**Background**

Builders of desktop printers, camera sliders and small robot joints need a compact stepper motor with a shaft end on each side. The front end drives a pulley. The rear end turns an encoder disc or a hand knob and carries no side load. The motor bolts to a metal bracket indoors, in dry air up to 40 °C, and runs from an ordinary two-phase current-regulated driver.

**Goals**

- 200 full steps a turn.
- 0.137 N m holding torque with 1 A in both phases.
- 600 rpm from a 12 to 24 V supply.
- The shaft bears 28 N sideways, 20 mm in front of the mounting face, and 10 N along its axis without shifting.
- Four plain leads without a plug. A tug on them must not reach the electrical joints.

**Constraints**

- NEMA 14 mounting: 35 mm square face, pilot 22 mm (0, -0.05) by 2 mm high, four M3 threads on a 26 mm square. Customers' screws enter 3 mm.
- Both shaft ends are 5 mm (0, -0.012), with a flat that leaves 4.5 mm. The front end stands out at least 20 mm from the mounting face, the rear end at least 14 mm from the back.
- The body is at most 38 mm long behind the mounting face, with nothing but the shaft standing out at the back. The lead exit may stand out up to 1 mm at the side.
- Mass is at most 200 g.
- Volume is 50,000 a year.
- The maker builds small electric motors in series. On its line no part is measured or selected to fit another, and no wire or lead is threaded through a hole by hand.

## Design

## What the ratings ask for

**Torque.** With both phases on, torque is √2 × rotor teeth × flux linkage × current. At 50 teeth, 0.137 N m needs 0.137 / (1.41 × 50 × 1) = 1.9 mWb of linkage a phase.

**Side load.** The bearing centres lie 4.0 and 29.1 mm behind the face. The 28 N acts 24 mm ahead of the front one:
- rear bearing: 28 × 24 / 25.1 = 27 N
- front bearing: 28 + 27 = 55 N
- shaft bending: 28 × 24 = 672 N mm

**Heat.** Two phases of 2.7 Ω at 1 A give 5.4 W with cold copper.

## Getting 200 steps from a 19 mm bore

| Choice | Taken | Rejected, and why |
|---|---|---|
| Motor type | Hybrid: toothed iron cores on an axial magnet | Claw-pole rotor: 100 magnet poles round 19 mm are 0.6 mm wide each, too fine to magnetise well |
| Teeth a pole | 5, slot mouth 2.2 mm | 6: the mouth shrinks to about 1.0 mm, and the winding needle needs 1.4 |
| Bearings | Inside the ring of coil ends | Beyond the coil ends: the body grows to about 42 mm |
| Centring the caps | Turned lips on the stack's corners | Tie screws in 3.2 mm holes: 0.1 mm of sideways play exceeds the air gap |
| Cap metal | Aluminium, about 25 g a pair | Zinc: about 61 g, which takes the motor to 211 g |

Eight poles stand 45° apart. That is 6.25 tooth pitches of 7.2°, so neighbouring poles are a quarter pitch out of step and belong to alternate phases: 4 × 50 = 200 steps.

The stack is 38 sheets of 0.5 mm, 19 mm long. With two 7.5 mm caps the body is 34 mm. Using the whole 38 mm for iron would add about 17 g of stator, 8 g of rotor and 2 g of copper to 175 g, and miss the mass limit.

## Turns against voltage

Each pole carries 48 turns of 0.29 mm wire in six layers, so a phase has 192 turns. A pole must then swing 1.9 mWb / 192 = 10 µWb, or 0.18 T in a stem of 3 × 19 mm. That leaves room for the winding's own flux.

At 600 rpm the current alternates at 500 Hz. With an estimated 4.3 mH, 1 A takes 13.5 V for the inductance alone. Twice the turns in wire of half the section would fill the same slot, but need 54 V and give off 21.6 W.

## Keeping a 0.075 mm gap open

The rotor is 18.85 mm in a 19 mm bore. With these errors at their limits and all on one side:

| Source | mm |
|---|---|
| Cap lips on the stack | 0.012 |
| Bearing in its warm pocket | 0.018 |
| Bearing run-out | 0.012 |
| Shaft bow under 28 N (estimate) | 0.005 |
| Run-out of rotor, stack and cap | 0.008 |
| Lacquer on both surfaces | 0.008 |
| **Total** | **0.063** |

A 0.05 mm gap could rub. The budget also dictates the work: each cap's lips, seat and bearing pocket are turned in one chucking, the stack's corners are ground from its honed bore, and the rotor is ground on its own journals after pressing.

## Two cores, half a tooth apart

Two 7 mm cores sit either side of an 18 × 6.6 × 2 mm neodymium ring. They are identical. Their teeth lie a quarter pitch off two index holes, so turning one core over and lining up the holes gives the half-pitch offset.

Both cores stop on a shaft collar 6.5 mm across and 2.1 mm wide. The magnet sits round it with 0.05 mm of glue on each face, and takes no press force.

The cores are 0.005 to 0.015 mm tight. At the loose end, about 92 MPa × 0.1 friction × 106 mm² × 2.5 mm gives 2.4 N m a core, against 0.137 needed.

The shaft is stainless 303 because it is non-magnetic. A magnetic collar of 33 mm² at 1.5 T would leak 50 µWb, about a fifth of the magnet's flux. Bending stress at the front bearing is 672 / 12.3 = 55 MPa, reversed at every turn. Even doubled for the edge of the pressed ring, 110 MPa stays below the roughly 240 MPa that 303 endures.

## Holding the shaft endways without measured shims

Two 625 bearings (5 × 16 × 5) carry the rotor, and the front one passes through the 19 mm bore with it. A split wave washer behind the rear one pushes the whole rotor against a shoulder in the front cap. It gives 19 N, and 13 to 25 N over 0.3 mm of length error either way. The lowest value still exceeds the 10 N push. One 0.2 mm shim thickness suits every motor and keeps the spring off the aluminium floor of its pocket.

## Leads out without threading

The needle wraps the phase ends round four pins in the rear insulator. A curved joint board drops over the pins and carries the four lead joints. Crossover wires between coils run round posts at the front, away from the terminals.

The lead guide slides on sideways across the soldered leads. The rear cap's floor holds its 1.0 mm slit shut on the 1.3 mm leads.

## Materials and processes

| Piece | Material | Process, and what it asks |
|---|---|---|
| Caps | Aluminium A380 | Die-cast, painted, turned, drilled; draft 1° outside, 3° inside |
| Stator and rotor sheets | Electrical steel M400-50A | One progressive die, the rotor blanked from the stator's bore; pegs interlock them, and each stack's last sheet is pierced so that it parts there |
| Shaft | Stainless 303 | Turned from 6.5 mm bar, flats milled, centreless ground |
| Insulators | PA6 V0 | Moulded; 0.5° draft on the slot liners |
| Lead guide | PA6 | Moulded, drawn along the leads |
| Spacers | PA6-GF30 | Moulded |
| Joint board | FR4 | Etched, drilled, routed |
| Insulating ring | PET film | Cut on a steel-rule die |
| Bearings, magnet, wave washer, shim, pins, M3 × 28 screws, wire, leads | – | Bought |

At 50,000 a year, dies and moulds are justified for every shaped piece except the shaft and the joint board.

## Order of assembly

1. Stack the sheets. Hone, grind, paint and lacquer the stator.
2. Press the pins into the rear insulator, push both insulators into the slots, and wind.
3. Solder the wraps, board and leads. Slide on the guide.
4. Press the first core, glue the magnet, press the second core. Grind and lacquer, then add spacers and bearings.
5. Put the stator in the front cap and lower the rotor in, front end first.
6. Fit film, shim and spring in the rear cap, then close it over the guide.
7. Tighten four screws crosswise to 0.55 N m. Magnetise and test.

The thread-locker is removable, so four screws open the motor.

## Check against the brief

| Target | Verdict |
|---|---|
| 200 steps | Met |
| 0.137 N m at 1 A | Missed by the worst motor: estimated 0.156, but 0.134 if the widest gap and the poorest steel and magnet coincide |
| 600 rpm, 12 to 24 V | To be tested; 12 V cannot drive the full 1 A at that speed, and the torque left there is still to be worked out |
| 28 N at 20 mm | Strength met: 55 N on a bearing rated about 1.1 kN. Gap to be tested: the 0.012 mm left must also cover the play inside the bearings, whose clearance class has yet to be fixed |
| 10 N along the shaft | Met on its own, against at least 13 N of preload; to be tested together with the side load |
| Tug on the leads | To be tested; estimated grip 10 to 15 N a lead |
| NEMA 14 face | Met; the face is 34.7 mm square after draft, inside the 35 mm frame, and the pilot is turned to 21.98 mm |
| 3 mm screw entry | Met: 3.9 mm free, 3.5 at least |
| Shaft ends | Met: 4.99 mm, standing out 23.5 and 16.5 mm, with flats that leave 4.5 mm |
| Body at most 38 mm long | Met: 34 mm, screw heads sunk |
| Lead exit at most 1 mm proud | Met: 0.8 mm |
| At most 200 g | Met: about 175 g |
| 40 °C air | Missed so far: without a bracket the leads pass their 105 °C, and the least bracket that prevents it isn't known |
| No measuring or threading | Met: one shim thickness, cores set by dowels, a guide open at the side |
| 50,000 a year | Not shown: the time at the slowest station, probably winding, must be worked out |

The first three points stay open; the last two are trade-offs I accept:
- The torque reserve is thin, and the worst motor's 0.134 N m misses the target. The final test would only reject it. The stack must grow, by about two millimetres (body 36 mm, about 189 g), with the gain worked out for a hot magnet.
- The bracket must carry heat away. In free air the hot copper has 1.52 times its cold resistance and gives 5.4 × 1.52 = 8.2 W. Over 0.0072 m² at 10 W/m²K that puts the shell 114 K above the air, at 154 °C, and the leads bear 105 °C. The bracket takes room in the customer's machine; how much there is must be asked of the buyer.
- Customers' screws share their threads with the tie screws. One that enters too far meets a tie screw's tip, so the 3 mm limit must be printed for customers.
- There are no seals or gaskets, so the motor suits dry rooms only.
- With the current off, only a detent of about 0.004 N m (estimate) holds the shaft.

Even on a bracket, which cools the front first, the shell could burn a hand at the rear knob. This hazard isn't solved: the model has no guard, and the brief lets nothing but the shaft stand out at the back. The buyer must be asked whether customers' machines can guard the shell. A sheet in every box must warn of the hot shell too.

The model still lacks the least bracket size that keeps the leads below 105 °C. The heat must run forward through the stack, where the film between the sheets hinders it, so the rear, with the leads, stays hotter than the bracket. Before release, the size must be worked out along that path, tested in 40 °C air with 1 A in both phases, and printed on the same sheet.

design.py (build123d, millimetres) builds the pieces and their assembly, and ends with product, the parts list, where each made piece names the folder of its shop programs. Its other words: bodies: what moves as one, the first standing still; joins: how the copies of a body hold; joints: a tree, each at 0 in the pose drawn; flexible: thin and springy; cables: drawn only; order: each copy with the way it comes from, and how far; show: about six seconds of the product at work; stands: false if it is held, hung or bolted down; mounted: what a wall, door or bench holds; in_place: wound, tied or threaded where it sits; yearly: how many are made in a year; spec: the ratings, loads, sizes and flows of such a product; drives: what moves each axis; tools: tool points with their payload; tolerances: datums, sizes and fits that matter, by piece.

FILE: design.py
"""NEMA 14 hybrid stepper motor two phases, 1.8 degrees, 1 A, 0.137 N m, shaft at both ends."""

import math

from build123d import *


# Body
FRAME = 35  # NEMA 14 flange
SHEET = 0.5
STATOR_SHEETS = 38
STACK = STATOR_SHEETS * SHEET
CAP = 7.5  # from a cap's end face to its seat on the stack
LENGTH = STACK + 2 * CAP
HOLE_PITCH = 26  # NEMA 14 holes, shared by the tie screws and the user's screws
THREAD, THREAD_PITCH = 3, 0.5
TIE_HOLE = 3.2
TIE_LENGTH = 28  # 0, -0.8: leaves 3.5 of thread free in the front face even on a short stack

# Caps
CAP_CORNER_D, CAP_BLEND = 47, 1.5
SPIGOT_D = 42.4  # H7 inside the four corner lips, k6 over the stack's corners: a light push fit, 0.023 loose to 0.018 tight
FRONT_LIP, REAR_LIP = 1.2, 2
PILOT_SIZE, PILOT_BAND, PILOT_H = 22, 0.05, 2  # NEMA 14 pilot, 22 (0, -0.05)
PILOT_D = PILOT_SIZE - 0.02  # within that band: it enters the bracket's bore
SHAFT_HOLE = 8
LEAD_IN, EDGE_BREAK = 0.3, 0.2
REAR_EDGE_R = 0.6
NOTCH_W = 8.4
OUTER_DRAFT, INNER_DRAFT = 1, 3  # degrees
ROOM_SIDE, ROOM_DIAGONAL, ROOM_DEPTH = 16.3, 15.5, 6.1  # octagonal room for the coil ends, from the axis
ROOM_CORNER_R, ROOT_R = 1.5, 0.8
HUB_D = 18.6
RELIEF_D, RELIEF_DEPTH = 13, 0.5  # the front shoulder touches the outer ring only
HEAD_BORE, HEAD_DEPTH = 6, 2.1  # counterbores of the tie screws
BOSS_D, BOSS_H = 7.8, 2.5  # metal behind those counterbores

# Stator sheets
POLES = 8
POLE_ANGLE = 360 / POLES
BORE = 19  # H6
YOKE_IN, SHOE_BACK, STEM = 15, 10.8, 3
SLOT_R, SLOT_MOUTH = 0.5, 2.2  # the winding needle passes the mouth, which leaves the outer teeth as wide as the others
ROTOR_TEETH, POLE_TEETH = 50, 5  # 2 phases x 2 directions x 50 teeth: 200 steps
TOOTH_ANGLE = 360 / ROTOR_TEETH  # on rotor and poles alike
GROOVE_W, GROOVE_DEPTH = 0.7, 0.45  # between the teeth of stator and rotor: narrow, short teeth, for the torque
PEG_D, PIT_D, PEG_H = 1.2, 1.18, 0.25  # half-sheared interlocks, pressed into each other
STATOR_PEG = (15.6, 9.4)

# Rotor
SHAFT_D, FLAT_DEPTH, TIP_CHAMFER = 5, 0.5, 0.7
END_D = SHAFT_D - 0.01  # within 0, -0.012: bearings and pulleys slide on
FRONT_END, FRONT_FLAT = 23.5, 20
REAR_END = 16.5
REAR_FLAT = 14
SHAFT_LENGTH = FRONT_END + LENGTH + REAR_END
FLAT_ANGLE = 25
JOURNAL_D = 5.005  # k5, pressed into the inner rings
CORE_BORE, CORE_SEAT_D = 5.05, 5.06  # the cores clear the journals, and are pressed 0.005 to 0.015 tight, with about 2 kN
JOURNAL_RAMP, SEAT_RAMP = 0.5, 1  # lengths of the cones that lead onto journals and seats
COLLAR_D, COLLAR_R = 6.5, 0.2  # both cores stop on it, so the press never loads the magnet
# At their limits, the spigot (0.012), a warm bearing pocket (0.018), the bearings' run-out (0.012), the shaft's bow under 28 N (0.005),
# the run-outs of ground rotor, stack and cap (0.008) and the lacquer on rotor and bore (0.008) take 0.063 of the gap.
AIR_GAP = 0.075  # the tolerances of bore and rotor only widen it
ROTOR_D = BORE - 2 * AIR_GAP  # h6, ground on the shaft
CORE_SHEETS = 14
CORE = CORE_SHEETS * SHEET
ROTOR_PEGS, ROTOR_PEG_R = 5, 6.5
INDEX_D, INDEX_R = 1.2, 7.2  # two holes through each core, for the press jig's dowels
INDEX_OFFSET = TOOTH_ANGLE / 4  # of the teeth from those holes: two cores face to face, holes in line, are half a tooth apart
MAGNET_D, MAGNET_BORE, MAGNET_T, MAGNET_EDGE = 18, 6.6, 2, 0.3  # centred on the collar
GLUE_LINE = 0.05  # on each face of the magnet
COLLAR_W = MAGNET_T + 2 * GLUE_LINE
SPACER_D, SPACER_BORE, SPACER_T = 7.8, 5.2, 2
BEARING_D, BEARING_W, BEARING_EDGE = 16, 5, 0.3  # 625
INNER_RING_D, OUTER_RING_BORE = 8.5, 9.1
SHIELD_D, SHIELD_BORE, SHIELD_AT, SHIELD_T, SHIELD_GAP = 13, 8, 0.2, 0.25, 0.05  # the shields run in steps of the inner ring
WAVE_BORE, WAVE_T, WAVE_H, WAVES = 13, 0.2, 0.9, 3  # 1.8 high when free: 19 N, and 13 to 25 N over 0.3 of length either way
WAVE_FREE_D, WAVE_GAP = 16.3, 10  # it is split (degrees), and springs outward against the pocket's wall
SHIM_D, SHIM_BORE, SHIM_T = 15.8, 12, 0.2  # keeps the wave washer off the aluminium; one thickness for all motors

# Places along the axis, from the mounting face rearward
FRONT_BEARING_AT = 1.5
FRONT_CORE_AT = FRONT_BEARING_AT + BEARING_W + SPACER_T
COLLAR_AT = FRONT_CORE_AT + CORE
REAR_CORE_AT = COLLAR_AT + COLLAR_W
REAR_BEARING_AT = REAR_CORE_AT + CORE + SPACER_T
STACK_END = CAP + STACK
FRONT_POCKET = CAP - FRONT_BEARING_AT
REAR_POCKET = REAR_BEARING_AT + BEARING_W + WAVE_H + SHIM_T - STACK_END

# Insulators and coils; heights count from the stack's end
LINER_PLAY, LINER_WALL, LINER_DRAFT = 0.1, 0.62, 0.5
LINER_IN = LINER_PLAY + LINER_WALL
LINER_CORNER_R = 0.25
LINER_LENGTH = STACK / 2 - 0.2
SADDLE_H, SADDLE_R = 0.8, 0.7
WALL_OUT, WALL_H = 15.05, 2.6
FLANGE_IN, FLANGE_H, FLANGE_BEVEL = 10.7, 2.9, 0.9
NEEDLE_SLIT = 1.4
POST_R, POST_D, POST_H = 15, 1.7, 3.6
TERMINALS = [POLE_ANGLE * k for k in (-1.5, -0.5, 0.5, 1.5)]
PIN_D, PIN_LENGTH, PIN_POINT = 0.6, 4.5, 0.15  # terminal pins
PIN_SEAT_D, PIN_DEPTH = 0.55, 2.2  # they are pressed to the floor of these holes
REST_W, REST_H = 8, 3.3  # three rests carry the board above the wire that is wrapped round the pins
WIRE, TURNS_A_LAYER, LAYERS = 0.29, 8, 6  # 48 turns of 55 mm a pole, four poles a phase
PHASE_OHMS, PHASE_AMPS = 2.7, 1
COIL_IN, COIL_BUILD = 0.82, 1.8
COIL_W = YOKE_IN - SHOE_BACK - 2 * COIL_IN

# Joint board and insulating ring
BOARD_T, BOARD_IN_R, BOARD_OUT, BOARD_SPAN, BOARD_CORNER_R = 0.8, 10, 15, 160, 0.6
BOARD_NOTCH_R = 4.2  # clears the rear cap's bosses
PIN_HOLE = 0.9
PAD_X, LEAD_PITCH = 11.5, 1.4
FILM_T, FILM_BORE, FILM_SIDE, FILM_DIAGONAL = 0.25, 20.8, 14.8, 13.5

# Lead guide and leads
LEAD_D = 1.3  # 26 AWG, PVC for 105 C
LEAD_H = REST_H + BOARD_T + LEAD_D / 2
GUIDE_W, GUIDE_R, GUIDE_PROUD, GUIDE_DRAFT = 7.4, 1, 0.8, 1
GUIDE_H = ROOM_DEPTH  # the cap's floor bears on its top bar, and holds that down on the leads
WINDOW_W, WINDOW_H, WINDOW_FROM, WINDOW_R = 5.6, 4.1, 1.2, 0.6
GUIDE_AT, WING_W, WING_H, WING_T = 15.3, 10, 4, 0.65  # the wings lie behind the cap's wall
LEAD_BITE = 0.15  # of the apron and of the top bar, into the leads' insulation
APRON_H, APRON_T = LEAD_H - LEAD_D / 2 + LEAD_BITE, 1.2
MOUTH_FLARE = 20  # degrees; one side is open, so the guide slides on across the leads
GUIDE_LENGTH = FRAME / 2 + GUIDE_PROUD - GUIDE_AT

UP = (Align.CENTER, Align.CENTER, Align.MIN)
DOWN = (Align.CENTER, Align.CENTER, Align.MAX)


def polar(r, angle):
    return r * math.cos(math.radians(angle)), r * math.sin(math.radians(angle))


def corners():
    return GridLocations(HOLE_PITCH, HOLE_PITCH, 2, 2)


def slots(r=0):
    return PolarLocations(r, POLES, start_angle=POLE_ANGLE / 2)


def terminals():
    return [polar(POST_R, angle) for angle in TERMINALS]


def octagon(side, diagonal=None, corner_r=0):
    with BuildSketch() as shape:
        Rectangle(2 * side, 2 * side)
        Rectangle(2 * (diagonal or side), 2 * (diagonal or side), rotation=45, mode=Mode.INTERSECT)
        if corner_r:
            fillet(shape.vertices(), corner_r)
    return shape.sketch


def rims(part, d, z):
    """The round edges of diameter d at height z."""
    return [e for e in part.edges().filter_by(GeomType.CIRCLE) if abs(e.radius - d / 2) < 1e-4 and abs(e.arc_center.Z - z) < 1e-4]


# ---- Caps: the end face is z = 0, the seat z = CAP, the lead side +x


def cap_outline():
    with BuildSketch() as outline:
        Rectangle(FRAME, FRAME)
        Circle(CAP_CORNER_D / 2, mode=Mode.INTERSECT)
        fillet(outline.vertices(), CAP_BLEND)
    return outline.sketch


def cap_block(lip, face_stock=0):
    """The outside, drafted both ways from the die's parting at the seat."""
    outline = Pos(0, 0, CAP) * cap_outline()
    with BuildPart() as block:
        extrude(outline, CAP + face_stock, dir=(0, 0, -1), taper=OUTER_DRAFT)
        extrude(outline, lip, dir=(0, 0, 1), taper=OUTER_DRAFT)
    return block.part


def cap_room(rear, above=0):
    """The cast room round the hub; in the rear cap with the screws' bosses and the lead notch."""
    floor, lean = CAP - ROOM_DEPTH, math.tan(math.radians(INNER_DRAFT))
    rise = above * lean
    with BuildPart() as room:
        with BuildSketch(Plane.XY.offset(CAP + above)):
            add(octagon(ROOM_SIDE + rise, ROOM_DIAGONAL + rise, ROOM_CORNER_R + rise))
            if rear:
                with Locations((FRAME / 2, 0)):
                    Rectangle(2 * CAP, NOTCH_W + 2 * rise)
        extrude(amount=-ROOM_DEPTH - above, taper=INNER_DRAFT)
        with Locations((0, 0, floor)):
            Cone(HUB_D / 2 + ROOM_DEPTH * lean, HUB_D / 2 - rise, ROOM_DEPTH + above, align=UP, mode=Mode.SUBTRACT)
            if rear:
                with corners():
                    Cone(BOSS_D / 2 + BOSS_H * lean, BOSS_D / 2, BOSS_H, align=UP, mode=Mode.SUBTRACT)
        fillet(room.faces().sort_by(Axis.Z)[0].edges(), ROOT_R)
    return room.part


def cap_seats(lip, pocket):
    """What one chucking turns out: spigot, bearing pocket and shaft opening, with their lead-ins."""
    with BuildPart() as seats:
        with BuildSketch(Plane.XZ):
            Polygon((0, -PILOT_H), (SHAFT_HOLE / 2, -PILOT_H), (SHAFT_HOLE / 2, CAP - pocket), (BEARING_D / 2, CAP - pocket),
                    (BEARING_D / 2, CAP - LEAD_IN), (BEARING_D / 2 + LEAD_IN, CAP), (SPIGOT_D / 2, CAP),
                    (SPIGOT_D / 2, CAP + lip - LEAD_IN), (SPIGOT_D / 2 + LEAD_IN, CAP + lip), (0, CAP + lip), align=None)
        revolve(axis=Axis.Z)
    return seats.part


def make_front_cap():
    """Painted as cast; the mounting face and the pilot are turned afterwards, and so are bright."""
    with BuildPart() as cap:
        add(cap_block(FRONT_LIP))
        chamfer(cap.faces().sort_by(Axis.Z)[0].edges(), EDGE_BREAK)
        Cylinder(PILOT_D / 2, PILOT_H, align=DOWN)
        add(cap_room(rear=False), mode=Mode.SUBTRACT)
        add(cap_seats(FRONT_LIP, FRONT_POCKET), mode=Mode.SUBTRACT)
        with Locations((0, 0, CAP - FRONT_POCKET)):
            Cylinder(RELIEF_D / 2, RELIEF_DEPTH, align=DOWN, mode=Mode.SUBTRACT)
        with corners():
            Hole(THREAD / 2)
        chamfer(rims(cap, PILOT_D, -PILOT_H) + rims(cap, SHAFT_HOLE, -PILOT_H) + rims(cap, THREAD, 0), LEAD_IN)
    return cap.part


def make_rear_cap():
    with BuildPart() as cap:
        add(cap_block(REAR_LIP))
        fillet(cap.faces().sort_by(Axis.Z)[0].edges(), REAR_EDGE_R)
        add(cap_room(rear=True), mode=Mode.SUBTRACT)
        add(cap_seats(REAR_LIP, REAR_POCKET), mode=Mode.SUBTRACT)
        with corners():
            Hole(TIE_HOLE / 2)
            Cylinder(HEAD_BORE / 2, HEAD_DEPTH, align=UP, mode=Mode.SUBTRACT)
    return cap.part


# ---- Laminations: the underside is z = 0, a pole lies on +x


def groove(r):
    """A round-bottomed groove on +x, in a bore or a rim of radius r."""
    with BuildSketch() as shape:
        with Locations((r, 0)):
            SlotOverall(2 * GROOVE_DEPTH, GROOVE_W)
    return shape.sketch


def slot_rooms(inset=0, corner_r=SLOT_R):
    """The eight rooms between stems, shoes and yoke."""
    with BuildSketch() as rooms:
        add(octagon(YOKE_IN - inset))
        add(octagon(SHOE_BACK + inset), mode=Mode.SUBTRACT)
        with PolarLocations(0, POLES // 2, angular_range=180):
            Rectangle(FRAME, STEM + 2 * inset, mode=Mode.SUBTRACT)
        fillet(rooms.vertices(), corner_r)
    return rooms.sketch


def stator_pegs():
    x, y = STATOR_PEG
    return [(i * a, j * b) for a, b in ((x, y), (y, x)) for i in (-1, 1) for j in (-1, 1)]


def rotor_pegs():
    return [polar(ROTOR_PEG_R, 360 * k / ROTOR_PEGS) for k in range(ROTOR_PEGS)]


def index_holes():
    return [(0, -INDEX_R), (0, INDEX_R)]


def rotor_grooves():
    return [INDEX_OFFSET + TOOTH_ANGLE * k for k in range(ROTOR_TEETH)]


def pole_grooves():
    return [POLE_ANGLE * pole + TOOTH_ANGLE * (k - POLE_TEETH / 2) for pole in range(POLES) for k in range(1, POLE_TEETH)]


def stator_section():
    with BuildSketch() as section:
        Rectangle(FRAME, FRAME)
        Circle(SPIGOT_D / 2, mode=Mode.INTERSECT)
        Circle(BORE / 2, mode=Mode.SUBTRACT)
        add(slot_rooms(), mode=Mode.SUBTRACT)
        with slots(SHOE_BACK):
            Rectangle(2 * STEM, SLOT_MOUTH, mode=Mode.SUBTRACT)
        with Locations([Rot(0, 0, angle) for angle in pole_grooves()]):
            add(groove(BORE / 2), mode=Mode.SUBTRACT)
        with corners():
            Circle(TIE_HOLE / 2, mode=Mode.SUBTRACT)
    return section.sketch


def rotor_section():
    with BuildSketch() as section:
        Circle(ROTOR_D / 2)
        Circle(CORE_BORE / 2, mode=Mode.SUBTRACT)
        with Locations([Rot(0, 0, angle) for angle in rotor_grooves()]):
            add(groove(ROTOR_D / 2), mode=Mode.SUBTRACT)
        with Locations(index_holes()):
            Circle(INDEX_D / 2, mode=Mode.SUBTRACT)
    return section.sketch


def lamination(section, pegs, last):
    """Each sheet's pegs sit in the next one's pits; the last sheet of a stack is pierced there, so both ends are flat."""
    with BuildPart() as sheet:
        extrude(section, SHEET)
        with Locations(pegs):
            Cylinder(PIT_D / 2, SHEET if last else PEG_H, align=UP, mode=Mode.SUBTRACT)
        if not last:
            with Locations([(x, y, SHEET) for x, y in pegs]):
                Cylinder(PEG_D / 2, PEG_H, align=UP)
    return sheet.part


def make_stator_sheet():
    return lamination(stator_section(), stator_pegs(), last=False)


def make_stator_end_sheet():
    return lamination(stator_section(), stator_pegs(), last=True)


def make_rotor_sheet():
    return lamination(rotor_section(), rotor_pegs(), last=False)


def make_rotor_end_sheet():
    """It goes onto the shaft first: its countersink leads the core in, and clears the collar's root."""
    with BuildPart() as sheet:
        add(lamination(rotor_section(), rotor_pegs(), last=True))
        chamfer(rims(sheet, CORE_BORE, SHEET), LEAD_IN)
    return sheet.part


# ---- Rotor


def shaft_side(rear):
    """Radius and z from one tip to the collar's root: end, ramp, journal, ramp, core seat."""
    tip, root, way = (SHAFT_LENGTH, FRONT_END + REAR_CORE_AT, 1) if rear else (0, FRONT_END + COLLAR_AT, -1)
    journal_end = CORE + SPACER_T + BEARING_W
    steps = [(END_D, journal_end + JOURNAL_RAMP), (JOURNAL_D, journal_end), (JOURNAL_D, CORE + SEAT_RAMP), (CORE_SEAT_D, CORE), (CORE_SEAT_D, 0)]
    return [(END_D / 2, tip), *[(d / 2, root + way * reach) for d, reach in steps]]


def make_shaft():
    """The front tip is z = 0; both flats look toward +x."""
    front, rear = shaft_side(rear=False), shaft_side(rear=True)
    roots = front[-1][1], rear[-1][1]
    with BuildPart() as shaft:
        with BuildSketch(Plane.XZ):
            Polygon((0, 0), *front, *[(COLLAR_D / 2, z) for z in roots], *reversed(rear), (0, SHAFT_LENGTH), align=None)
        revolve(axis=Axis.Z)
        chamfer(rims(shaft, END_D, 0) + rims(shaft, END_D, SHAFT_LENGTH), TIP_CHAMFER)
        fillet([edge for z in roots for edge in rims(shaft, CORE_SEAT_D, z)], COLLAR_R)
        for start, length in ((0, FRONT_FLAT), (SHAFT_LENGTH - REAR_FLAT, REAR_FLAT)):
            with Locations((SHAFT_D / 2, 0, start)):
                Box(2 * FLAT_DEPTH, SHAFT_D, length, align=UP, mode=Mode.SUBTRACT)
    return shaft.part


def make_magnet():
    with BuildPart() as magnet:
        Cylinder(MAGNET_D / 2, MAGNET_T, align=UP)
        Hole(MAGNET_BORE / 2)
        fillet(magnet.edges().filter_by(GeomType.CIRCLE), MAGNET_EDGE)
    return magnet.part


def make_spacer():
    with BuildPart() as spacer:
        Cylinder(SPACER_D / 2, SPACER_T, align=UP)
        Hole(SPACER_BORE / 2)
    return spacer.part


def make_inner_ring():
    with BuildPart() as ring:
        Cylinder(SHIELD_BORE / 2 - SHIELD_GAP, BEARING_W, align=UP)
        with Locations((0, 0, BEARING_W / 2)):
            Cylinder(INNER_RING_D / 2, BEARING_W - 2 * (SHIELD_AT + SHIELD_T + SHIELD_GAP))
        Hole(SHAFT_D / 2)
        chamfer(rims(ring, SHAFT_D, 0) + rims(ring, SHAFT_D, BEARING_W), BEARING_EDGE)
    return ring.part


def make_outer_ring():
    with BuildPart() as ring:
        Cylinder(BEARING_D / 2, BEARING_W, align=UP)
        chamfer(ring.edges().filter_by(GeomType.CIRCLE), BEARING_EDGE)
        with Locations((0, 0, 0), (0, 0, BEARING_W)):
            Cylinder(SHIELD_D / 2, 2 * SHIELD_AT, mode=Mode.SUBTRACT)
        with Locations((0, 0, BEARING_W / 2)):
            Cylinder(OUTER_RING_BORE / 2, BEARING_W - 2 * (SHIELD_AT + SHIELD_T), mode=Mode.SUBTRACT)
        Hole(SHIELD_BORE / 2)
    return ring.part


def make_wave_washer():
    """As it sits in the pocket; the gap lies in a trough."""
    wave, points = (WAVE_H - WAVE_T) / 2, range(WAVE_GAP // 2, 360, 10)
    edges = [Edge.make_spline([(*polar(d / 2, a), wave - wave * math.cos(math.radians(WAVES * a))) for a in points]) for d in (WAVE_BORE, BEARING_D)]
    with BuildPart() as washer:
        extrude(Face.make_surface_from_curves(*edges), amount=WAVE_T, dir=(0, 0, 1))
    return washer.part


def make_shim():
    with BuildPart() as shim:
        Cylinder(SHIM_D / 2, SHIM_T, align=UP)
        Hole(SHIM_BORE / 2)
    return shim.part


def make_tie_screw():
    """JIS B 1111 M3, the low pan head with a cross recess."""
    head_d, head_h, rim_h, crown_d, point = 5.5, 2, 0.9, 3.2, 0.35
    with BuildPart() as screw:
        with BuildSketch(Plane.XZ):
            with BuildLine():
                Polyline((crown_d / 2, head_h), (0, head_h), (0, -TIE_LENGTH), (THREAD / 2 - point, -TIE_LENGTH), (THREAD / 2, point - TIE_LENGTH),
                         (THREAD / 2, 0), (head_d / 2, 0), (head_d / 2, rim_h))
                RadiusArc((head_d / 2, rim_h), (crown_d / 2, head_h), -head_h)
            make_face()
        revolve(axis=Axis.Z)
        for angle in (0, 90):
            with BuildSketch(Plane.XY.offset(head_h)):
                Rectangle(3, 0.7, rotation=angle)
            with BuildSketch(Plane.XY.offset(head_h - 1.4)):
                Rectangle(1, 0.5, rotation=angle)
            loft(mode=Mode.SUBTRACT)
    return screw.part


# ---- Winding: the stack's end is z = 0, the liners reach into the slots below it


def liner_outsides():
    with BuildPart() as liners:
        extrude(slot_rooms(LINER_PLAY), LINER_LENGTH, dir=(0, 0, -1), taper=LINER_DRAFT)
    return liners.part


def bobbins():
    """What both insulators share: slot liners, saddles, wall and flanges."""
    slit_top = FLANGE_H - FLANGE_BEVEL
    slit = NEEDLE_SLIT / 2 + (LINER_LENGTH + slit_top) * math.tan(math.radians(LINER_DRAFT))
    with BuildPart() as saddle:  # the wire turns over it
        with Locations((FLANGE_IN, 0, 0)):
            Box(YOKE_IN - FLANGE_IN, STEM + 2 * LINER_IN, SADDLE_H, align=(Align.MIN, Align.CENTER, Align.MIN))
        fillet(saddle.edges().filter_by(Axis.X).group_by(Axis.Z)[-1], SADDLE_R)
    with BuildPart() as needle_way:
        with BuildSketch(Plane.YZ.offset(FLANGE_IN - 1)):
            half = [(NEEDLE_SLIT / 2, -LINER_LENGTH), (slit, slit_top), (slit + FLANGE_BEVEL, FLANGE_H)]
            Polygon(*half, *[(-y, z) for y, z in reversed(half)], align=None)
        extrude(amount=YOKE_IN - FLANGE_IN - 1)
    with BuildPart() as insulator:
        add(liner_outsides())
        extrude(slot_rooms(LINER_IN, LINER_CORNER_R), LINER_LENGTH, dir=(0, 0, -1), taper=LINER_DRAFT, mode=Mode.SUBTRACT)
        for outside, inside, height in ((WALL_OUT, YOKE_IN - LINER_IN, WALL_H), (SHOE_BACK + LINER_IN, FLANGE_IN, FLANGE_H)):
            with BuildSketch():  # the wall outside the coils, and the flanges inside them
                add(octagon(outside))
                add(octagon(inside), mode=Mode.SUBTRACT)
            extrude(amount=height)
        with PolarLocations(0, POLES):
            add(saddle)
        with slots():
            add(needle_way, mode=Mode.SUBTRACT)
    return insulator.part


def post(height):
    """It stands in a slot's outer corner, and runs down the liner."""
    lean = math.tan(math.radians(LINER_DRAFT))
    with BuildPart() as stud:
        with Locations((0, 0, -LINER_LENGTH)):
            Cone(POST_D / 2 + LINER_LENGTH * lean, POST_D / 2 - height * lean, LINER_LENGTH + height, align=UP)
    return stud.part


def make_front_insulator():
    """The crossovers hook round seven of its eight posts."""
    with BuildPart() as insulator:
        add(bobbins())
        with slots(POST_R):
            add(post(POST_H))
    return insulator.part


def make_rear_insulator():
    """Four posts take the terminal pins, and the wall rises to three rests for the board."""
    with BuildPart() as insulator:
        add(bobbins())
        with BuildSketch(Plane.XY.offset(WALL_H)):
            with PolarLocations(WALL_OUT, 3, start_angle=-90, angular_range=180, endpoint=True):
                Rectangle(WALL_OUT - YOKE_IN + LINER_IN, REST_W, align=(Align.MAX, Align.CENTER))
        extrude(amount=REST_H - WALL_H)
        with Locations(terminals()):
            add(post(WALL_H))
            with Locations((0, 0, WALL_H)):
                Cylinder(PIN_SEAT_D / 2, PIN_DEPTH, align=DOWN, mode=Mode.SUBTRACT)
    return insulator.part


def make_terminal_pin():
    with BuildPart() as pin:
        Cylinder(PIN_D / 2, PIN_LENGTH, align=UP)
        chamfer(pin.edges().filter_by(GeomType.CIRCLE), PIN_POINT)
    return pin.part


def make_coil():
    """Wound about z, from the shoe's flange outward; its long sides lie along x."""
    long, wide, pitch = STACK + 2 * SADDLE_H, STEM + 2 * COIL_IN, COIL_W / TURNS_A_LAYER
    with BuildPart() as turn:
        with BuildSketch():
            RectangleRounded(long + 2 * COIL_BUILD, wide + 2 * COIL_BUILD, SADDLE_R + COIL_BUILD)
        extrude(amount=pitch)
        chamfer(turn.edges().filter_by(Plane.XY), WIRE / 3)
    with BuildPart() as coil:
        with Locations([(0, 0, k * pitch) for k in range(TURNS_A_LAYER)]):
            add(turn)
        with BuildSketch():
            RectangleRounded(long, wide, SADDLE_R)
        extrude(amount=COIL_W, mode=Mode.SUBTRACT)
        chamfer([edge for face in coil.faces().filter_by(Plane.XY) for edge in face.inner_wires()[0].edges()], WIRE / 3)
    return coil.part


def board_outline():
    with BuildSketch() as outline:
        add(octagon(BOARD_OUT))
        Polygon((0, 0), *[polar(FRAME, BOARD_SPAN * k) for k in (-0.5, 0, 0.5)], align=None, mode=Mode.INTERSECT)
        Circle(BOARD_IN_R, mode=Mode.SUBTRACT)
        with corners():
            Circle(BOARD_NOTCH_R, mode=Mode.SUBTRACT)
        fillet(outline.vertices(), BOARD_CORNER_R)
    return outline.sketch


def make_joint_board():
    with BuildPart() as board:
        extrude(board_outline(), BOARD_T)
        with Locations(terminals()):
            Hole(PIN_HOLE / 2)
    return board.part


def make_insulating_ring():
    with BuildPart() as ring:
        extrude(octagon(FILM_SIDE, FILM_DIAGONAL, ROOM_CORNER_R), FILM_T)
        Hole(FILM_BORE / 2)
    return ring.part


def guide_window():
    """Open outward; at the inner end the apron leaves a slit that clamps the four leads."""
    with BuildPart() as window:
        with BuildSketch(Plane.XY.offset(GUIDE_LENGTH)):
            with Locations((0, WINDOW_FROM + WINDOW_H / 2)):
                RectangleRounded(WINDOW_W, WINDOW_H, WINDOW_R)
        extrude(amount=-GUIDE_LENGTH, taper=GUIDE_DRAFT)
        with BuildSketch():
            Rectangle(GUIDE_W, APRON_H, align=(Align.CENTER, Align.MIN))
        extrude(amount=APRON_T, taper=GUIDE_DRAFT, mode=Mode.SUBTRACT)
    return window.part


def make_lead_guide():
    """The leads run along z; y = 0 lies on the stack. The slit runs out through the side at -x, in a flared mouth."""
    on_stack = (Align.CENTER, Align.MIN)
    slit = 2 * (LEAD_H - APRON_H)
    flare = (WING_W - WINDOW_W) / 2 * math.tan(math.radians(MOUTH_FLARE))
    jaw = [(0, slit / 2), (-WINDOW_W / 2, slit / 2), (-WING_W / 2, slit / 2 + flare)]
    with BuildPart() as guide:
        with BuildSketch():
            RectangleRounded(GUIDE_W, GUIDE_H, GUIDE_R, align=on_stack)
            RectangleRounded(WING_W, WING_H, WINDOW_R, align=on_stack)
        extrude(amount=WING_T)
        with BuildSketch(Plane.XY.offset(WING_T)):
            RectangleRounded(GUIDE_W, GUIDE_H, GUIDE_R, align=on_stack)
        extrude(amount=GUIDE_LENGTH - WING_T, taper=GUIDE_DRAFT)
        add(guide_window(), mode=Mode.SUBTRACT)
        with BuildSketch():
            with Locations((0, LEAD_H)):
                Polygon(*jaw, *[(x, -y) for x, y in reversed(jaw)], align=None)
        extrude(amount=GUIDE_LENGTH, mode=Mode.SUBTRACT)
    return guide.part


# ---- Places. In the motor's frame z runs rearward from the mounting face, x toward the leads, y up.

MOTOR = Location(Plane((0, 0, FRAME / 2), x_dir=(0, -1, 0), z_dir=(-1, 0, 0)))
FLIP = Rot(180, 0, 0)


def at(depth, angle=0):
    return MOTOR * Pos(0, 0, depth) * Rot(0, 0, angle)


CORES = (at(FRONT_CORE_AT, FLAT_ANGLE), at(REAR_CORE_AT + CORE, FLAT_ANGLE) * FLIP)  # alike, face to face, their index holes in line: half a tooth apart

if __name__ == "__main__":
    stator_sheet, rotor_sheet, rotor_end_sheet = make_stator_sheet(), make_rotor_sheet(), make_rotor_end_sheet()
    spacer, inner_ring, outer_ring = make_spacer(), make_inner_ring(), make_outer_ring()
    coil, terminal_pin, tie_screw = make_coil(), make_terminal_pin(), make_tie_screw()
    on_pole = Location(Plane((SHOE_BACK + COIL_IN, 0, 0), x_dir=(0, 0, 1), z_dir=(1, 0, 0)))
    in_notch = Location(Plane((GUIDE_AT, 0, 0), x_dir=(0, 1, 0), z_dir=(1, 0, 0)))
    assembly = Compound(children=[
        at(0) * make_front_cap(),  # Front cap-1
        at(LENGTH) * FLIP * make_rear_cap(),  # Rear cap-1
        *[at(CAP + k * SHEET) * stator_sheet for k in range(STATOR_SHEETS - 1)],  # Stator sheet
        at(STACK_END - SHEET) * make_stator_end_sheet(),  # Stator end sheet-1
        at(CAP) * FLIP * make_front_insulator(),  # Front insulator-1
        at(STACK_END) * make_rear_insulator(),  # Rear insulator-1
        *[at(LENGTH / 2, k * POLE_ANGLE) * on_pole * coil for k in range(POLES)],  # Coil
        *[at(STACK_END) * Pos(x, y, WALL_H - PIN_DEPTH) * terminal_pin for x, y in terminals()],  # Terminal pin
        at(STACK_END + REST_H) * make_joint_board(),  # Joint board-1
        at(STACK_END) * in_notch * make_lead_guide(),  # Lead guide-1
        at(STACK_END + ROOM_DEPTH - FILM_T) * make_insulating_ring(),  # Insulating ring-1
        at(-FRONT_END, FLAT_ANGLE) * make_shaft(),  # Shaft-1
        *[core * Pos(0, 0, k * SHEET) * rotor_sheet for core in CORES for k in range(CORE_SHEETS - 1)],  # Rotor sheet
        *[core * Pos(0, 0, CORE - SHEET) * rotor_end_sheet for core in CORES],  # Rotor end sheet
        at(COLLAR_AT + GLUE_LINE) * make_magnet(),  # Magnet-1
        *[at(depth) * spacer for depth in (FRONT_CORE_AT - SPACER_T, REAR_CORE_AT + CORE)],  # Spacer
        *[at(depth) * inner_ring for depth in (FRONT_BEARING_AT, REAR_BEARING_AT)],  # Inner ring
        *[at(depth) * outer_ring for depth in (FRONT_BEARING_AT, REAR_BEARING_AT)],  # Outer ring
        at(REAR_BEARING_AT + BEARING_W) * make_wave_washer(),  # Wave washer-1
        at(REAR_BEARING_AT + BEARING_W + WAVE_H) * make_shim(),  # Shim-1
        *[at(LENGTH - HEAD_DEPTH) * corner * tie_screw for corner in corners()],  # Tie screw
    ])

# ---- Wiring

LEAD_OFF = 3.8  # a crossover's straight run from its coil to the post
TAIL_BEND = 1.1  # radius of a winding's end on its way to the pin
LEAD_RUN = [(-32.5, -20.5, 17), (-39.5, -23.5, 16), (-45.5, -23, 15), (-52, -20.5, 14), (-65, -11, 11), (-78, -2.5, 8)]
HANK = [(-87.5, 8), (-96.5, 10.5), (-104, 7.5), (-106.5, 0), (-105.5, -12.5), (-101.5, -28), (-94.5, -37.5), (-88, -40), (-83.5, -38), (-80.5, -28.5), (-77, -19.5), (-74, -12.5), (-76, -3.5), (-80.5, 4.5)]
HANK_R, HANK_SPREAD = 2.5, 40  # each lap lies as a band on one half of the hank, its leads so many degrees apart
HANK_TWISTS, RUN_TWISTS = 4.5, 1  # turns in a lap, and on the way there
GATHER, LEAD_STEP = 14, 4  # the length over which the leads regroup, and that between their points


def placed(frame, point, way):
    """A point of a cable and its direction, both given in that frame."""
    here = (frame * Pos(*point)).position
    return ["stator", list(here), list(((frame * Pos(*point) * Pos(*way)).position - here).normalized())]


def leads():
    """Side by side on the board and in the guide; outside they gather, twist, and spread round the hank."""
    mouth = (at(STACK_END) * Pos(GUIDE_AT + APRON_T, 0, LEAD_H)).position
    lap = [(x, y, HANK_R + LEAD_D / 2 + 0.2) for x, y in HANK]
    path = Edge.make_spline([mouth, *LEAD_RUN, *lap, *lap], tangents=[(0, -1, 0), (Vector(lap[0]) - Vector(lap[-2])).normalized()], scale=False)
    length, lap_length = path.length, Edge.make_spline(lap, periodic=True).length
    run = length * path.param_at_point(lap[0]) % lap_length

    def ease(t):
        t = min(max(t, 0), 1)
        return t * t * (3 - 2 * t)

    def across(k, s):
        gathered, spread = ease(s / GATHER), ease((s - run) / GATHER + 1)
        r = LEAD_PITCH / math.sqrt(2) * (1 - spread) + HANK_R * spread
        offset = Vector(0, (1.5 - k) * LEAD_PITCH) * (1 - gathered) + Vector(polar(r, (1.5 - k) * (90 + (HANK_SPREAD - 90) * spread))) * gathered
        return offset.rotate(Axis.Z, -360 * (RUN_TWISTS * (s / run) ** 1.3 if s < run else RUN_TWISTS + HANK_TWISTS * (s - run) / lap_length))

    def spot(k, s):
        place, offset = path.location_at(s / length), across(k, s)
        side = Vector(0, 0, 1).cross(place.z_axis.direction).normalized()
        return place.position + side * offset.X + place.z_axis.direction.cross(side) * offset.Y

    return [[*[placed(at(STACK_END), (x, (1.5 - k) * LEAD_PITCH, LEAD_H), (1, 0, 0)) for x in (PAD_X, GUIDE_AT, GUIDE_AT + APRON_T)],
             *[["stator", list(spot(k, s)), list((spot(k, s + 0.1) - spot(k, s - 0.1)).normalized())] for s in range(LEAD_STEP, int(length) - 1, LEAD_STEP)]] for k in range(4)]


def crossover(pole):
    """From a coil, round the outside of two posts of the front insulator, to the next coil of its phase."""
    height, r = WALL_H + WIRE * (0.5 + pole % 2), (POST_D + WIRE) / 2
    points = []
    for post, normals in ((0.5, (-1, 0, 1)), (1.5, (1, 2, 3))):
        for n in normals:
            points.append((Vector(*polar(POST_R, post * POLE_ANGLE), height) + Vector(polar(r, n * POLE_ANGLE)), Vector(polar(1, n * POLE_ANGLE + 90))))
    drop = Vector(0, 0, SADDLE_H + COIL_BUILD - height)
    points = [(points[0][0] - points[0][1] * LEAD_OFF + drop, points[0][1]), *points, (points[-1][0] + points[-1][1] * LEAD_OFF + drop, points[-1][1])]
    return [placed(at(CAP, (pole + 2) * POLE_ANGLE) * FLIP, point, way) for point, way in points]


def tail(pole):
    """From the flank of the first or last coil of a phase, over the top of its post, to its terminal pin."""
    frame, up, out, height = at(STACK_END, pole * POLE_ANGLE), (0, 0, 1), (*polar(1, POLE_ANGLE / 2), 0), WALL_H + WIRE
    flank = (SHOE_BACK + COIL_IN + COIL_W / 3, STEM / 2 + COIL_IN + COIL_BUILD + WIRE / 2, -SADDLE_H)
    bend = [(POST_R - POST_D / 2 - TAIL_BEND, height - TAIL_BEND, up), (POST_R - POST_D / 2, height, out), (POST_R - PIN_D / 2, height, out)]
    return [placed(frame, flank, up), *[placed(frame, (*polar(r, POLE_ANGLE / 2), z), way) for r, z, way in bend]]


def copies(piece, first, last):
    return [f"{piece}-{k}" for k in range(first, last + 1)]


STATOR_STACK = [*copies("Stator sheet", 1, STATOR_SHEETS - 1), "Stator end sheet-1"]
FRONT_STACK = [*copies("Rotor sheet", 1, CORE_SHEETS - 1), "Rotor end sheet-1"]
REAR_STACK = [*copies("Rotor sheet", CORE_SHEETS, 2 * CORE_SHEETS - 2), "Rotor end sheet-2"]
COILS, PINS = copies("Coil", 1, POLES), copies("Terminal pin", 1, len(TERMINALS))
FRONT, REAR, ABOVE = [1, 0, 0], [-1, 0, 0], [0, 0, 1]
AXIS_AT, LOAD_AT = [-LENGTH / 2, 0, FRAME / 2], [20, 0, FRAME / 2]
HOLDING_TORQUE = 0.137  # N m


def stacked(name, sheets, way):
    return {"group": name, "steps": [{"put": sheets[:1]}, *[{"put": [sheet], "from": way, "travel": 2} for sheet in sheets[1:]]]}


product = {
    "name": "NEMA 14 dual-shaft stepper motor",
    "yearly": 50000,
    "pieces": {
        # Only the cast faces are black: the mounting face and the pilot are turned after painting, and are bright
        "Front cap": {"folder": "front_cap", "material": "aluminium A380", "finish": "black paint",
                      "threads": [{"male": False, "d": THREAD, "pitch": THREAD_PITCH, "from": [c.position.X, c.position.Y, 0], "to": [c.position.X, c.position.Y, CAP]} for c in corners()]},
        "Rear cap": {"folder": "rear_cap", "material": "aluminium A380", "finish": "black paint"},
        # The sheets have the strip's insulating film on their faces; they are honed, ground and coated as a stack (the rotor's on its shaft), not one by one
        "Stator sheet": {"folder": "stator_sheet", "material": "electrical steel M400-50A", "finish": "black paint"},
        "Stator end sheet": {"folder": "stator_end_sheet", "material": "electrical steel M400-50A", "finish": "black paint"},
        "Rotor sheet": {"folder": "rotor_sheet", "material": "electrical steel M400-50A", "finish": "steel"},
        "Rotor end sheet": {"folder": "rotor_end_sheet", "material": "electrical steel M400-50A", "finish": "steel"},
        "Shaft": {"folder": "shaft", "material": "stainless steel 303", "finish": "stainless steel"},
        "Spacer": {"folder": "spacer", "material": "PA6-GF30", "finish": "white plastic"},
        "Front insulator": {"folder": "front_insulator", "material": "PA6 V0", "finish": "white plastic"},
        "Rear insulator": {"folder": "rear_insulator", "material": "PA6 V0", "finish": "white plastic"},
        "Lead guide": {"folder": "lead_guide", "material": "PA6", "finish": "#b4b8c4 plastic"},
        "Joint board": {"folder": "joint_board", "material": "FR4", "finish": "green plastic"},
        "Insulating ring": {"folder": "insulating_ring", "material": "PET", "finish": "white plastic"},
        # Only the wire is bought: a needle winds the four coils of a phase from one length
        "Coil": {"bought": f"enamelled copper wire {WIRE}, class B, {PHASE_AMPS} A, {TURNS_A_LAYER * LAYERS} turns wound in place", "material": "copper", "finish": "copper", "grams": 1.55},
        "Magnet": {"bought": f"ring magnet {MAGNET_D} x {MAGNET_BORE} x {MAGNET_T}, oriented along its axis, neodymium N35SH", "material": "neodymium magnet", "finish": "nickel", "grams": 3.3},
        "Inner ring": {"bought": "BEARING 625"},
        "Outer ring": {"bought": "BEARING 625"},
        "Wave washer": {"bought": f"split wave spring washer for bearing 625, clings in a {BEARING_D} bore, {WAVE_FREE_D} x {WAVE_BORE} x {WAVE_T}, 19 N", "material": "spring steel", "finish": "blackened steel", "grams": 0.1, "flexible": True},
        "Shim": {"bought": f"shim washer for bearing 625, {SHIM_D} x {SHIM_BORE} x {SHIM_T}", "material": "spring steel", "finish": "steel", "grams": 0.13},
        "Tie screw": {"bought": f"JIS B1111 pan head screw M{THREAD}x{TIE_LENGTH}, cross recess, head 5.5 x 2, class 4.8", "material": "steel", "finish": "zinc steel",
                      "threads": [{"male": True, "d": THREAD, "pitch": THREAD_PITCH, "from": [0, 0, 0], "to": [0, 0, -TIE_LENGTH]}]},
        "Terminal pin": {"bought": f"coil terminal pin {PIN_D} x {PIN_LENGTH}, tinned brass, knurled foot, 3 A", "material": "brass C260", "finish": "tin", "grams": 0.01},
    },
    "bodies": {
        "stator": ["Front cap-1"],
        "rotor": ["Shaft-1", *FRONT_STACK, *REAR_STACK, "Magnet-1", *copies("Spacer", 1, 2), *copies("Inner ring", 1, 2)],
    },
    "joins": [
        *[[a, b, "press"] for stack in (STATOR_STACK, FRONT_STACK, REAR_STACK) for a, b in zip(stack, stack[1:])],
        *[[name, "Shaft-1", "press"] for name in (*FRONT_STACK, *REAR_STACK, *copies("Inner ring", 1, 2))],
        *[["Magnet-1", name, "glue"] for name in (FRONT_STACK[-1], REAR_STACK[-1], "Shaft-1")],
        *[[name, insulator, "tie"] for name in COILS for insulator in ("Front insulator-1", "Rear insulator-1")],
        *[[name, "Rear insulator-1", "press"] for name in PINS],
        *[[name, "Joint board-1", "solder"] for name in PINS],
        ["Wave washer-1", "Rear cap-1", "press"],  # sprung into the pocket like a circlip
        ["Insulating ring-1", "Rear cap-1", "glue"],
        *[[name, "Front cap-1", "glue"] for name in copies("Tie screw", 1, 4)],  # removable thread-locker
    ],
    "joints": [{"name": "shaft", "type": "hinge", "on": "stator", "moves": "rotor", "at": AXIS_AT, "axis": FRONT}],
    # All eight coils drive both cores through the stack. The torque is that at rest with both phases on, and falls with speed
    "drives": [{"joint": "shaft", "by": ["Coil-1", "Magnet-1"], "rated": HOLDING_TORQUE, "peak": HOLDING_TORQUE, "speed": 3600, "brake": False}],
    # Supply: two current-regulated bridges of an outside driver, 12 to 24 V, set to 1 A; a phase drops 2.7 V. No brake, encoder or sensor.
    # Phase A: green lead, J1.1, pin J2.1, coils 2, 4, 6, 8 (north and south in turn), pin J2.2, J1.3, black lead.
    # Phase B: blue lead, J1.2, pin J3.1, coils 1, 3, 5, 7, pin J3.2, J1.4, red lead. Leads of 26 AWG and tracks of 0.5 bear that current.
    # The leads' ends are free, without a plug. The guide, shut by the rear cap, clamps them and takes their pull off the solder.
    "cables": [
        *[{"d": LEAD_D, "finish": finish, "through": way} for way, finish in zip(leads(), ("#0a8060 plastic", "#1c2c80 plastic", "black plastic", "#d02838 plastic"))],
        *[{"d": WIRE, "finish": "copper", "through": crossover(pole)} for pole in range(POLES - 2)],
        *[{"d": WIRE, "finish": "copper", "through": tail(pole)} for pole in (0, 1, POLES - 2, POLES - 1)],
    ],
    "order": [
        stacked("stack", STATOR_STACK, REAR),  # then honed, its corners ground from the bore, its outside painted and its bore lacquered
        {"group": "pinned insulator", "steps": [{"put": ["Rear insulator-1"]}, {"put": PINS, "from": REAR, "travel": 6}]},
        {"group": "wound stator", "steps": [
            {"put": ["@stack"]},
            {"put": ["Front insulator-1"], "from": FRONT, "travel": 15},
            {"put": ["@pinned insulator"], "from": REAR, "travel": 15},
            {"put": COILS[0::2], "in_place": "wound"},  # the needle starts and ends each phase with a wrap round its pin
            {"put": COILS[1::2], "in_place": "wound"},  # all four wraps are then soldered
            {"put": ["Joint board-1"], "from": REAR, "travel": 10},  # over the pins onto its rests; pins and leads are soldered from above
            {"put": ["Lead guide-1"], "from": ABOVE, "travel": 25},  # across the row of leads, before they are twisted
        ]},
        stacked("front core", FRONT_STACK, REAR),
        stacked("rear core", REAR_STACK, FRONT),
        # The press jig's nest and ram run on common guide posts. Each has two dowels, in line with the other's, that enter a core's index holes:
        # they hold the half-tooth offset within 0.2 degrees. The seats are wetted with retaining compound.
        {"group": "pressed rotor", "steps": [
            {"put": ["Shaft-1"]},
            {"put": ["@front core"], "from": FRONT, "travel": 45},  # up to the collar, which a sleeve backs
            {"put": ["Magnet-1"], "from": REAR, "travel": 40},
            {"put": ["@rear core"], "from": REAR, "travel": 40},  # up to the collar, with the front core on the nest's dowels
        ]},
        # Once the glue has cured, the pressed rotor runs on its journals while both cores are ground to size in one pass,
        # true within 0.005. It is washed, lacquered and checked for run-out before the bearings go on.
        {"group": "rotor unit", "steps": [
            {"put": ["@pressed rotor"]},
            {"put": ["Spacer-1"], "from": FRONT, "travel": 35},
            {"put": ["Spacer-2"], "from": REAR, "travel": 30},
            {"put": ["Inner ring-1", "Outer ring-1"], "from": FRONT, "travel": 35},
            {"put": ["Inner ring-2", "Outer ring-2"], "from": REAR, "travel": 30},
        ]},
        {"group": "lined cap", "steps": [
            {"put": ["Rear cap-1"]},
            {"put": ["Insulating ring-1"], "from": FRONT, "travel": 12},
            {"put": ["Shim-1"], "from": FRONT, "travel": 12},  # the pocket centres it
            {"put": ["Wave washer-1"], "from": FRONT, "travel": 12},  # it clings in the pocket, and keeps the shim captive
        ]},
        {"put": ["Front cap-1"]},
        {"put": ["@wound stator"], "from": REAR, "travel": 15},
        {"put": ["@rotor unit"], "from": REAR, "travel": 60},
        {"put": ["@lined cap"], "from": REAR, "travel": 30},
        {"put": copies("Tie screw", 1, 4), "from": REAR, "travel": 35},  # crosswise to 0.55 N m; the rotor is magnetised afterwards
    ],
    "show": [
        {"move": {"shaft": 90}, "seconds": 0.7},
        {"move": {"shaft": 180}, "seconds": 0.7},
        {"move": {"shaft": 900}, "seconds": 2.4, "steady": True},
        {"move": {"shaft": 0}, "seconds": 2.4},
    ],
    "tools": [{"on": "Shaft-1", "at": LOAD_AT, "payload_kg": 2.8}],
    "tolerances": {"Front cap": {"features": [{"at": [0, 0, -PILOT_H / 2], "d": PILOT_D, "size": [round(limit - PILOT_D, 2) for limit in (PILOT_SIZE - PILOT_BAND, PILOT_SIZE)]}]}},
    "stands": False,
    "mounted": ["Front cap-1"],
    "spec": {
        "grams": 175,
        "size": [SHAFT_LENGTH, None, FRAME],
        "mates": [["Front cap-1", "NEMA 14"]],
        "volts": PHASE_OHMS * PHASE_AMPS,  # across a phase at rest; the driver chops it from 12 to 24 V
        "watts": 2 * PHASE_OHMS * PHASE_AMPS ** 2,
        "loads": [{"on": "Shaft-1", "newtons": 28, "way": [0, 0, -1], "at": LOAD_AT}, {"on": "Shaft-1", "newtons": 10, "way": REAR, "at": [FRONT_END, 0, FRAME / 2]},
                  {"joint": "shaft", "newton_metres": HOLDING_TORQUE}],
    },
}
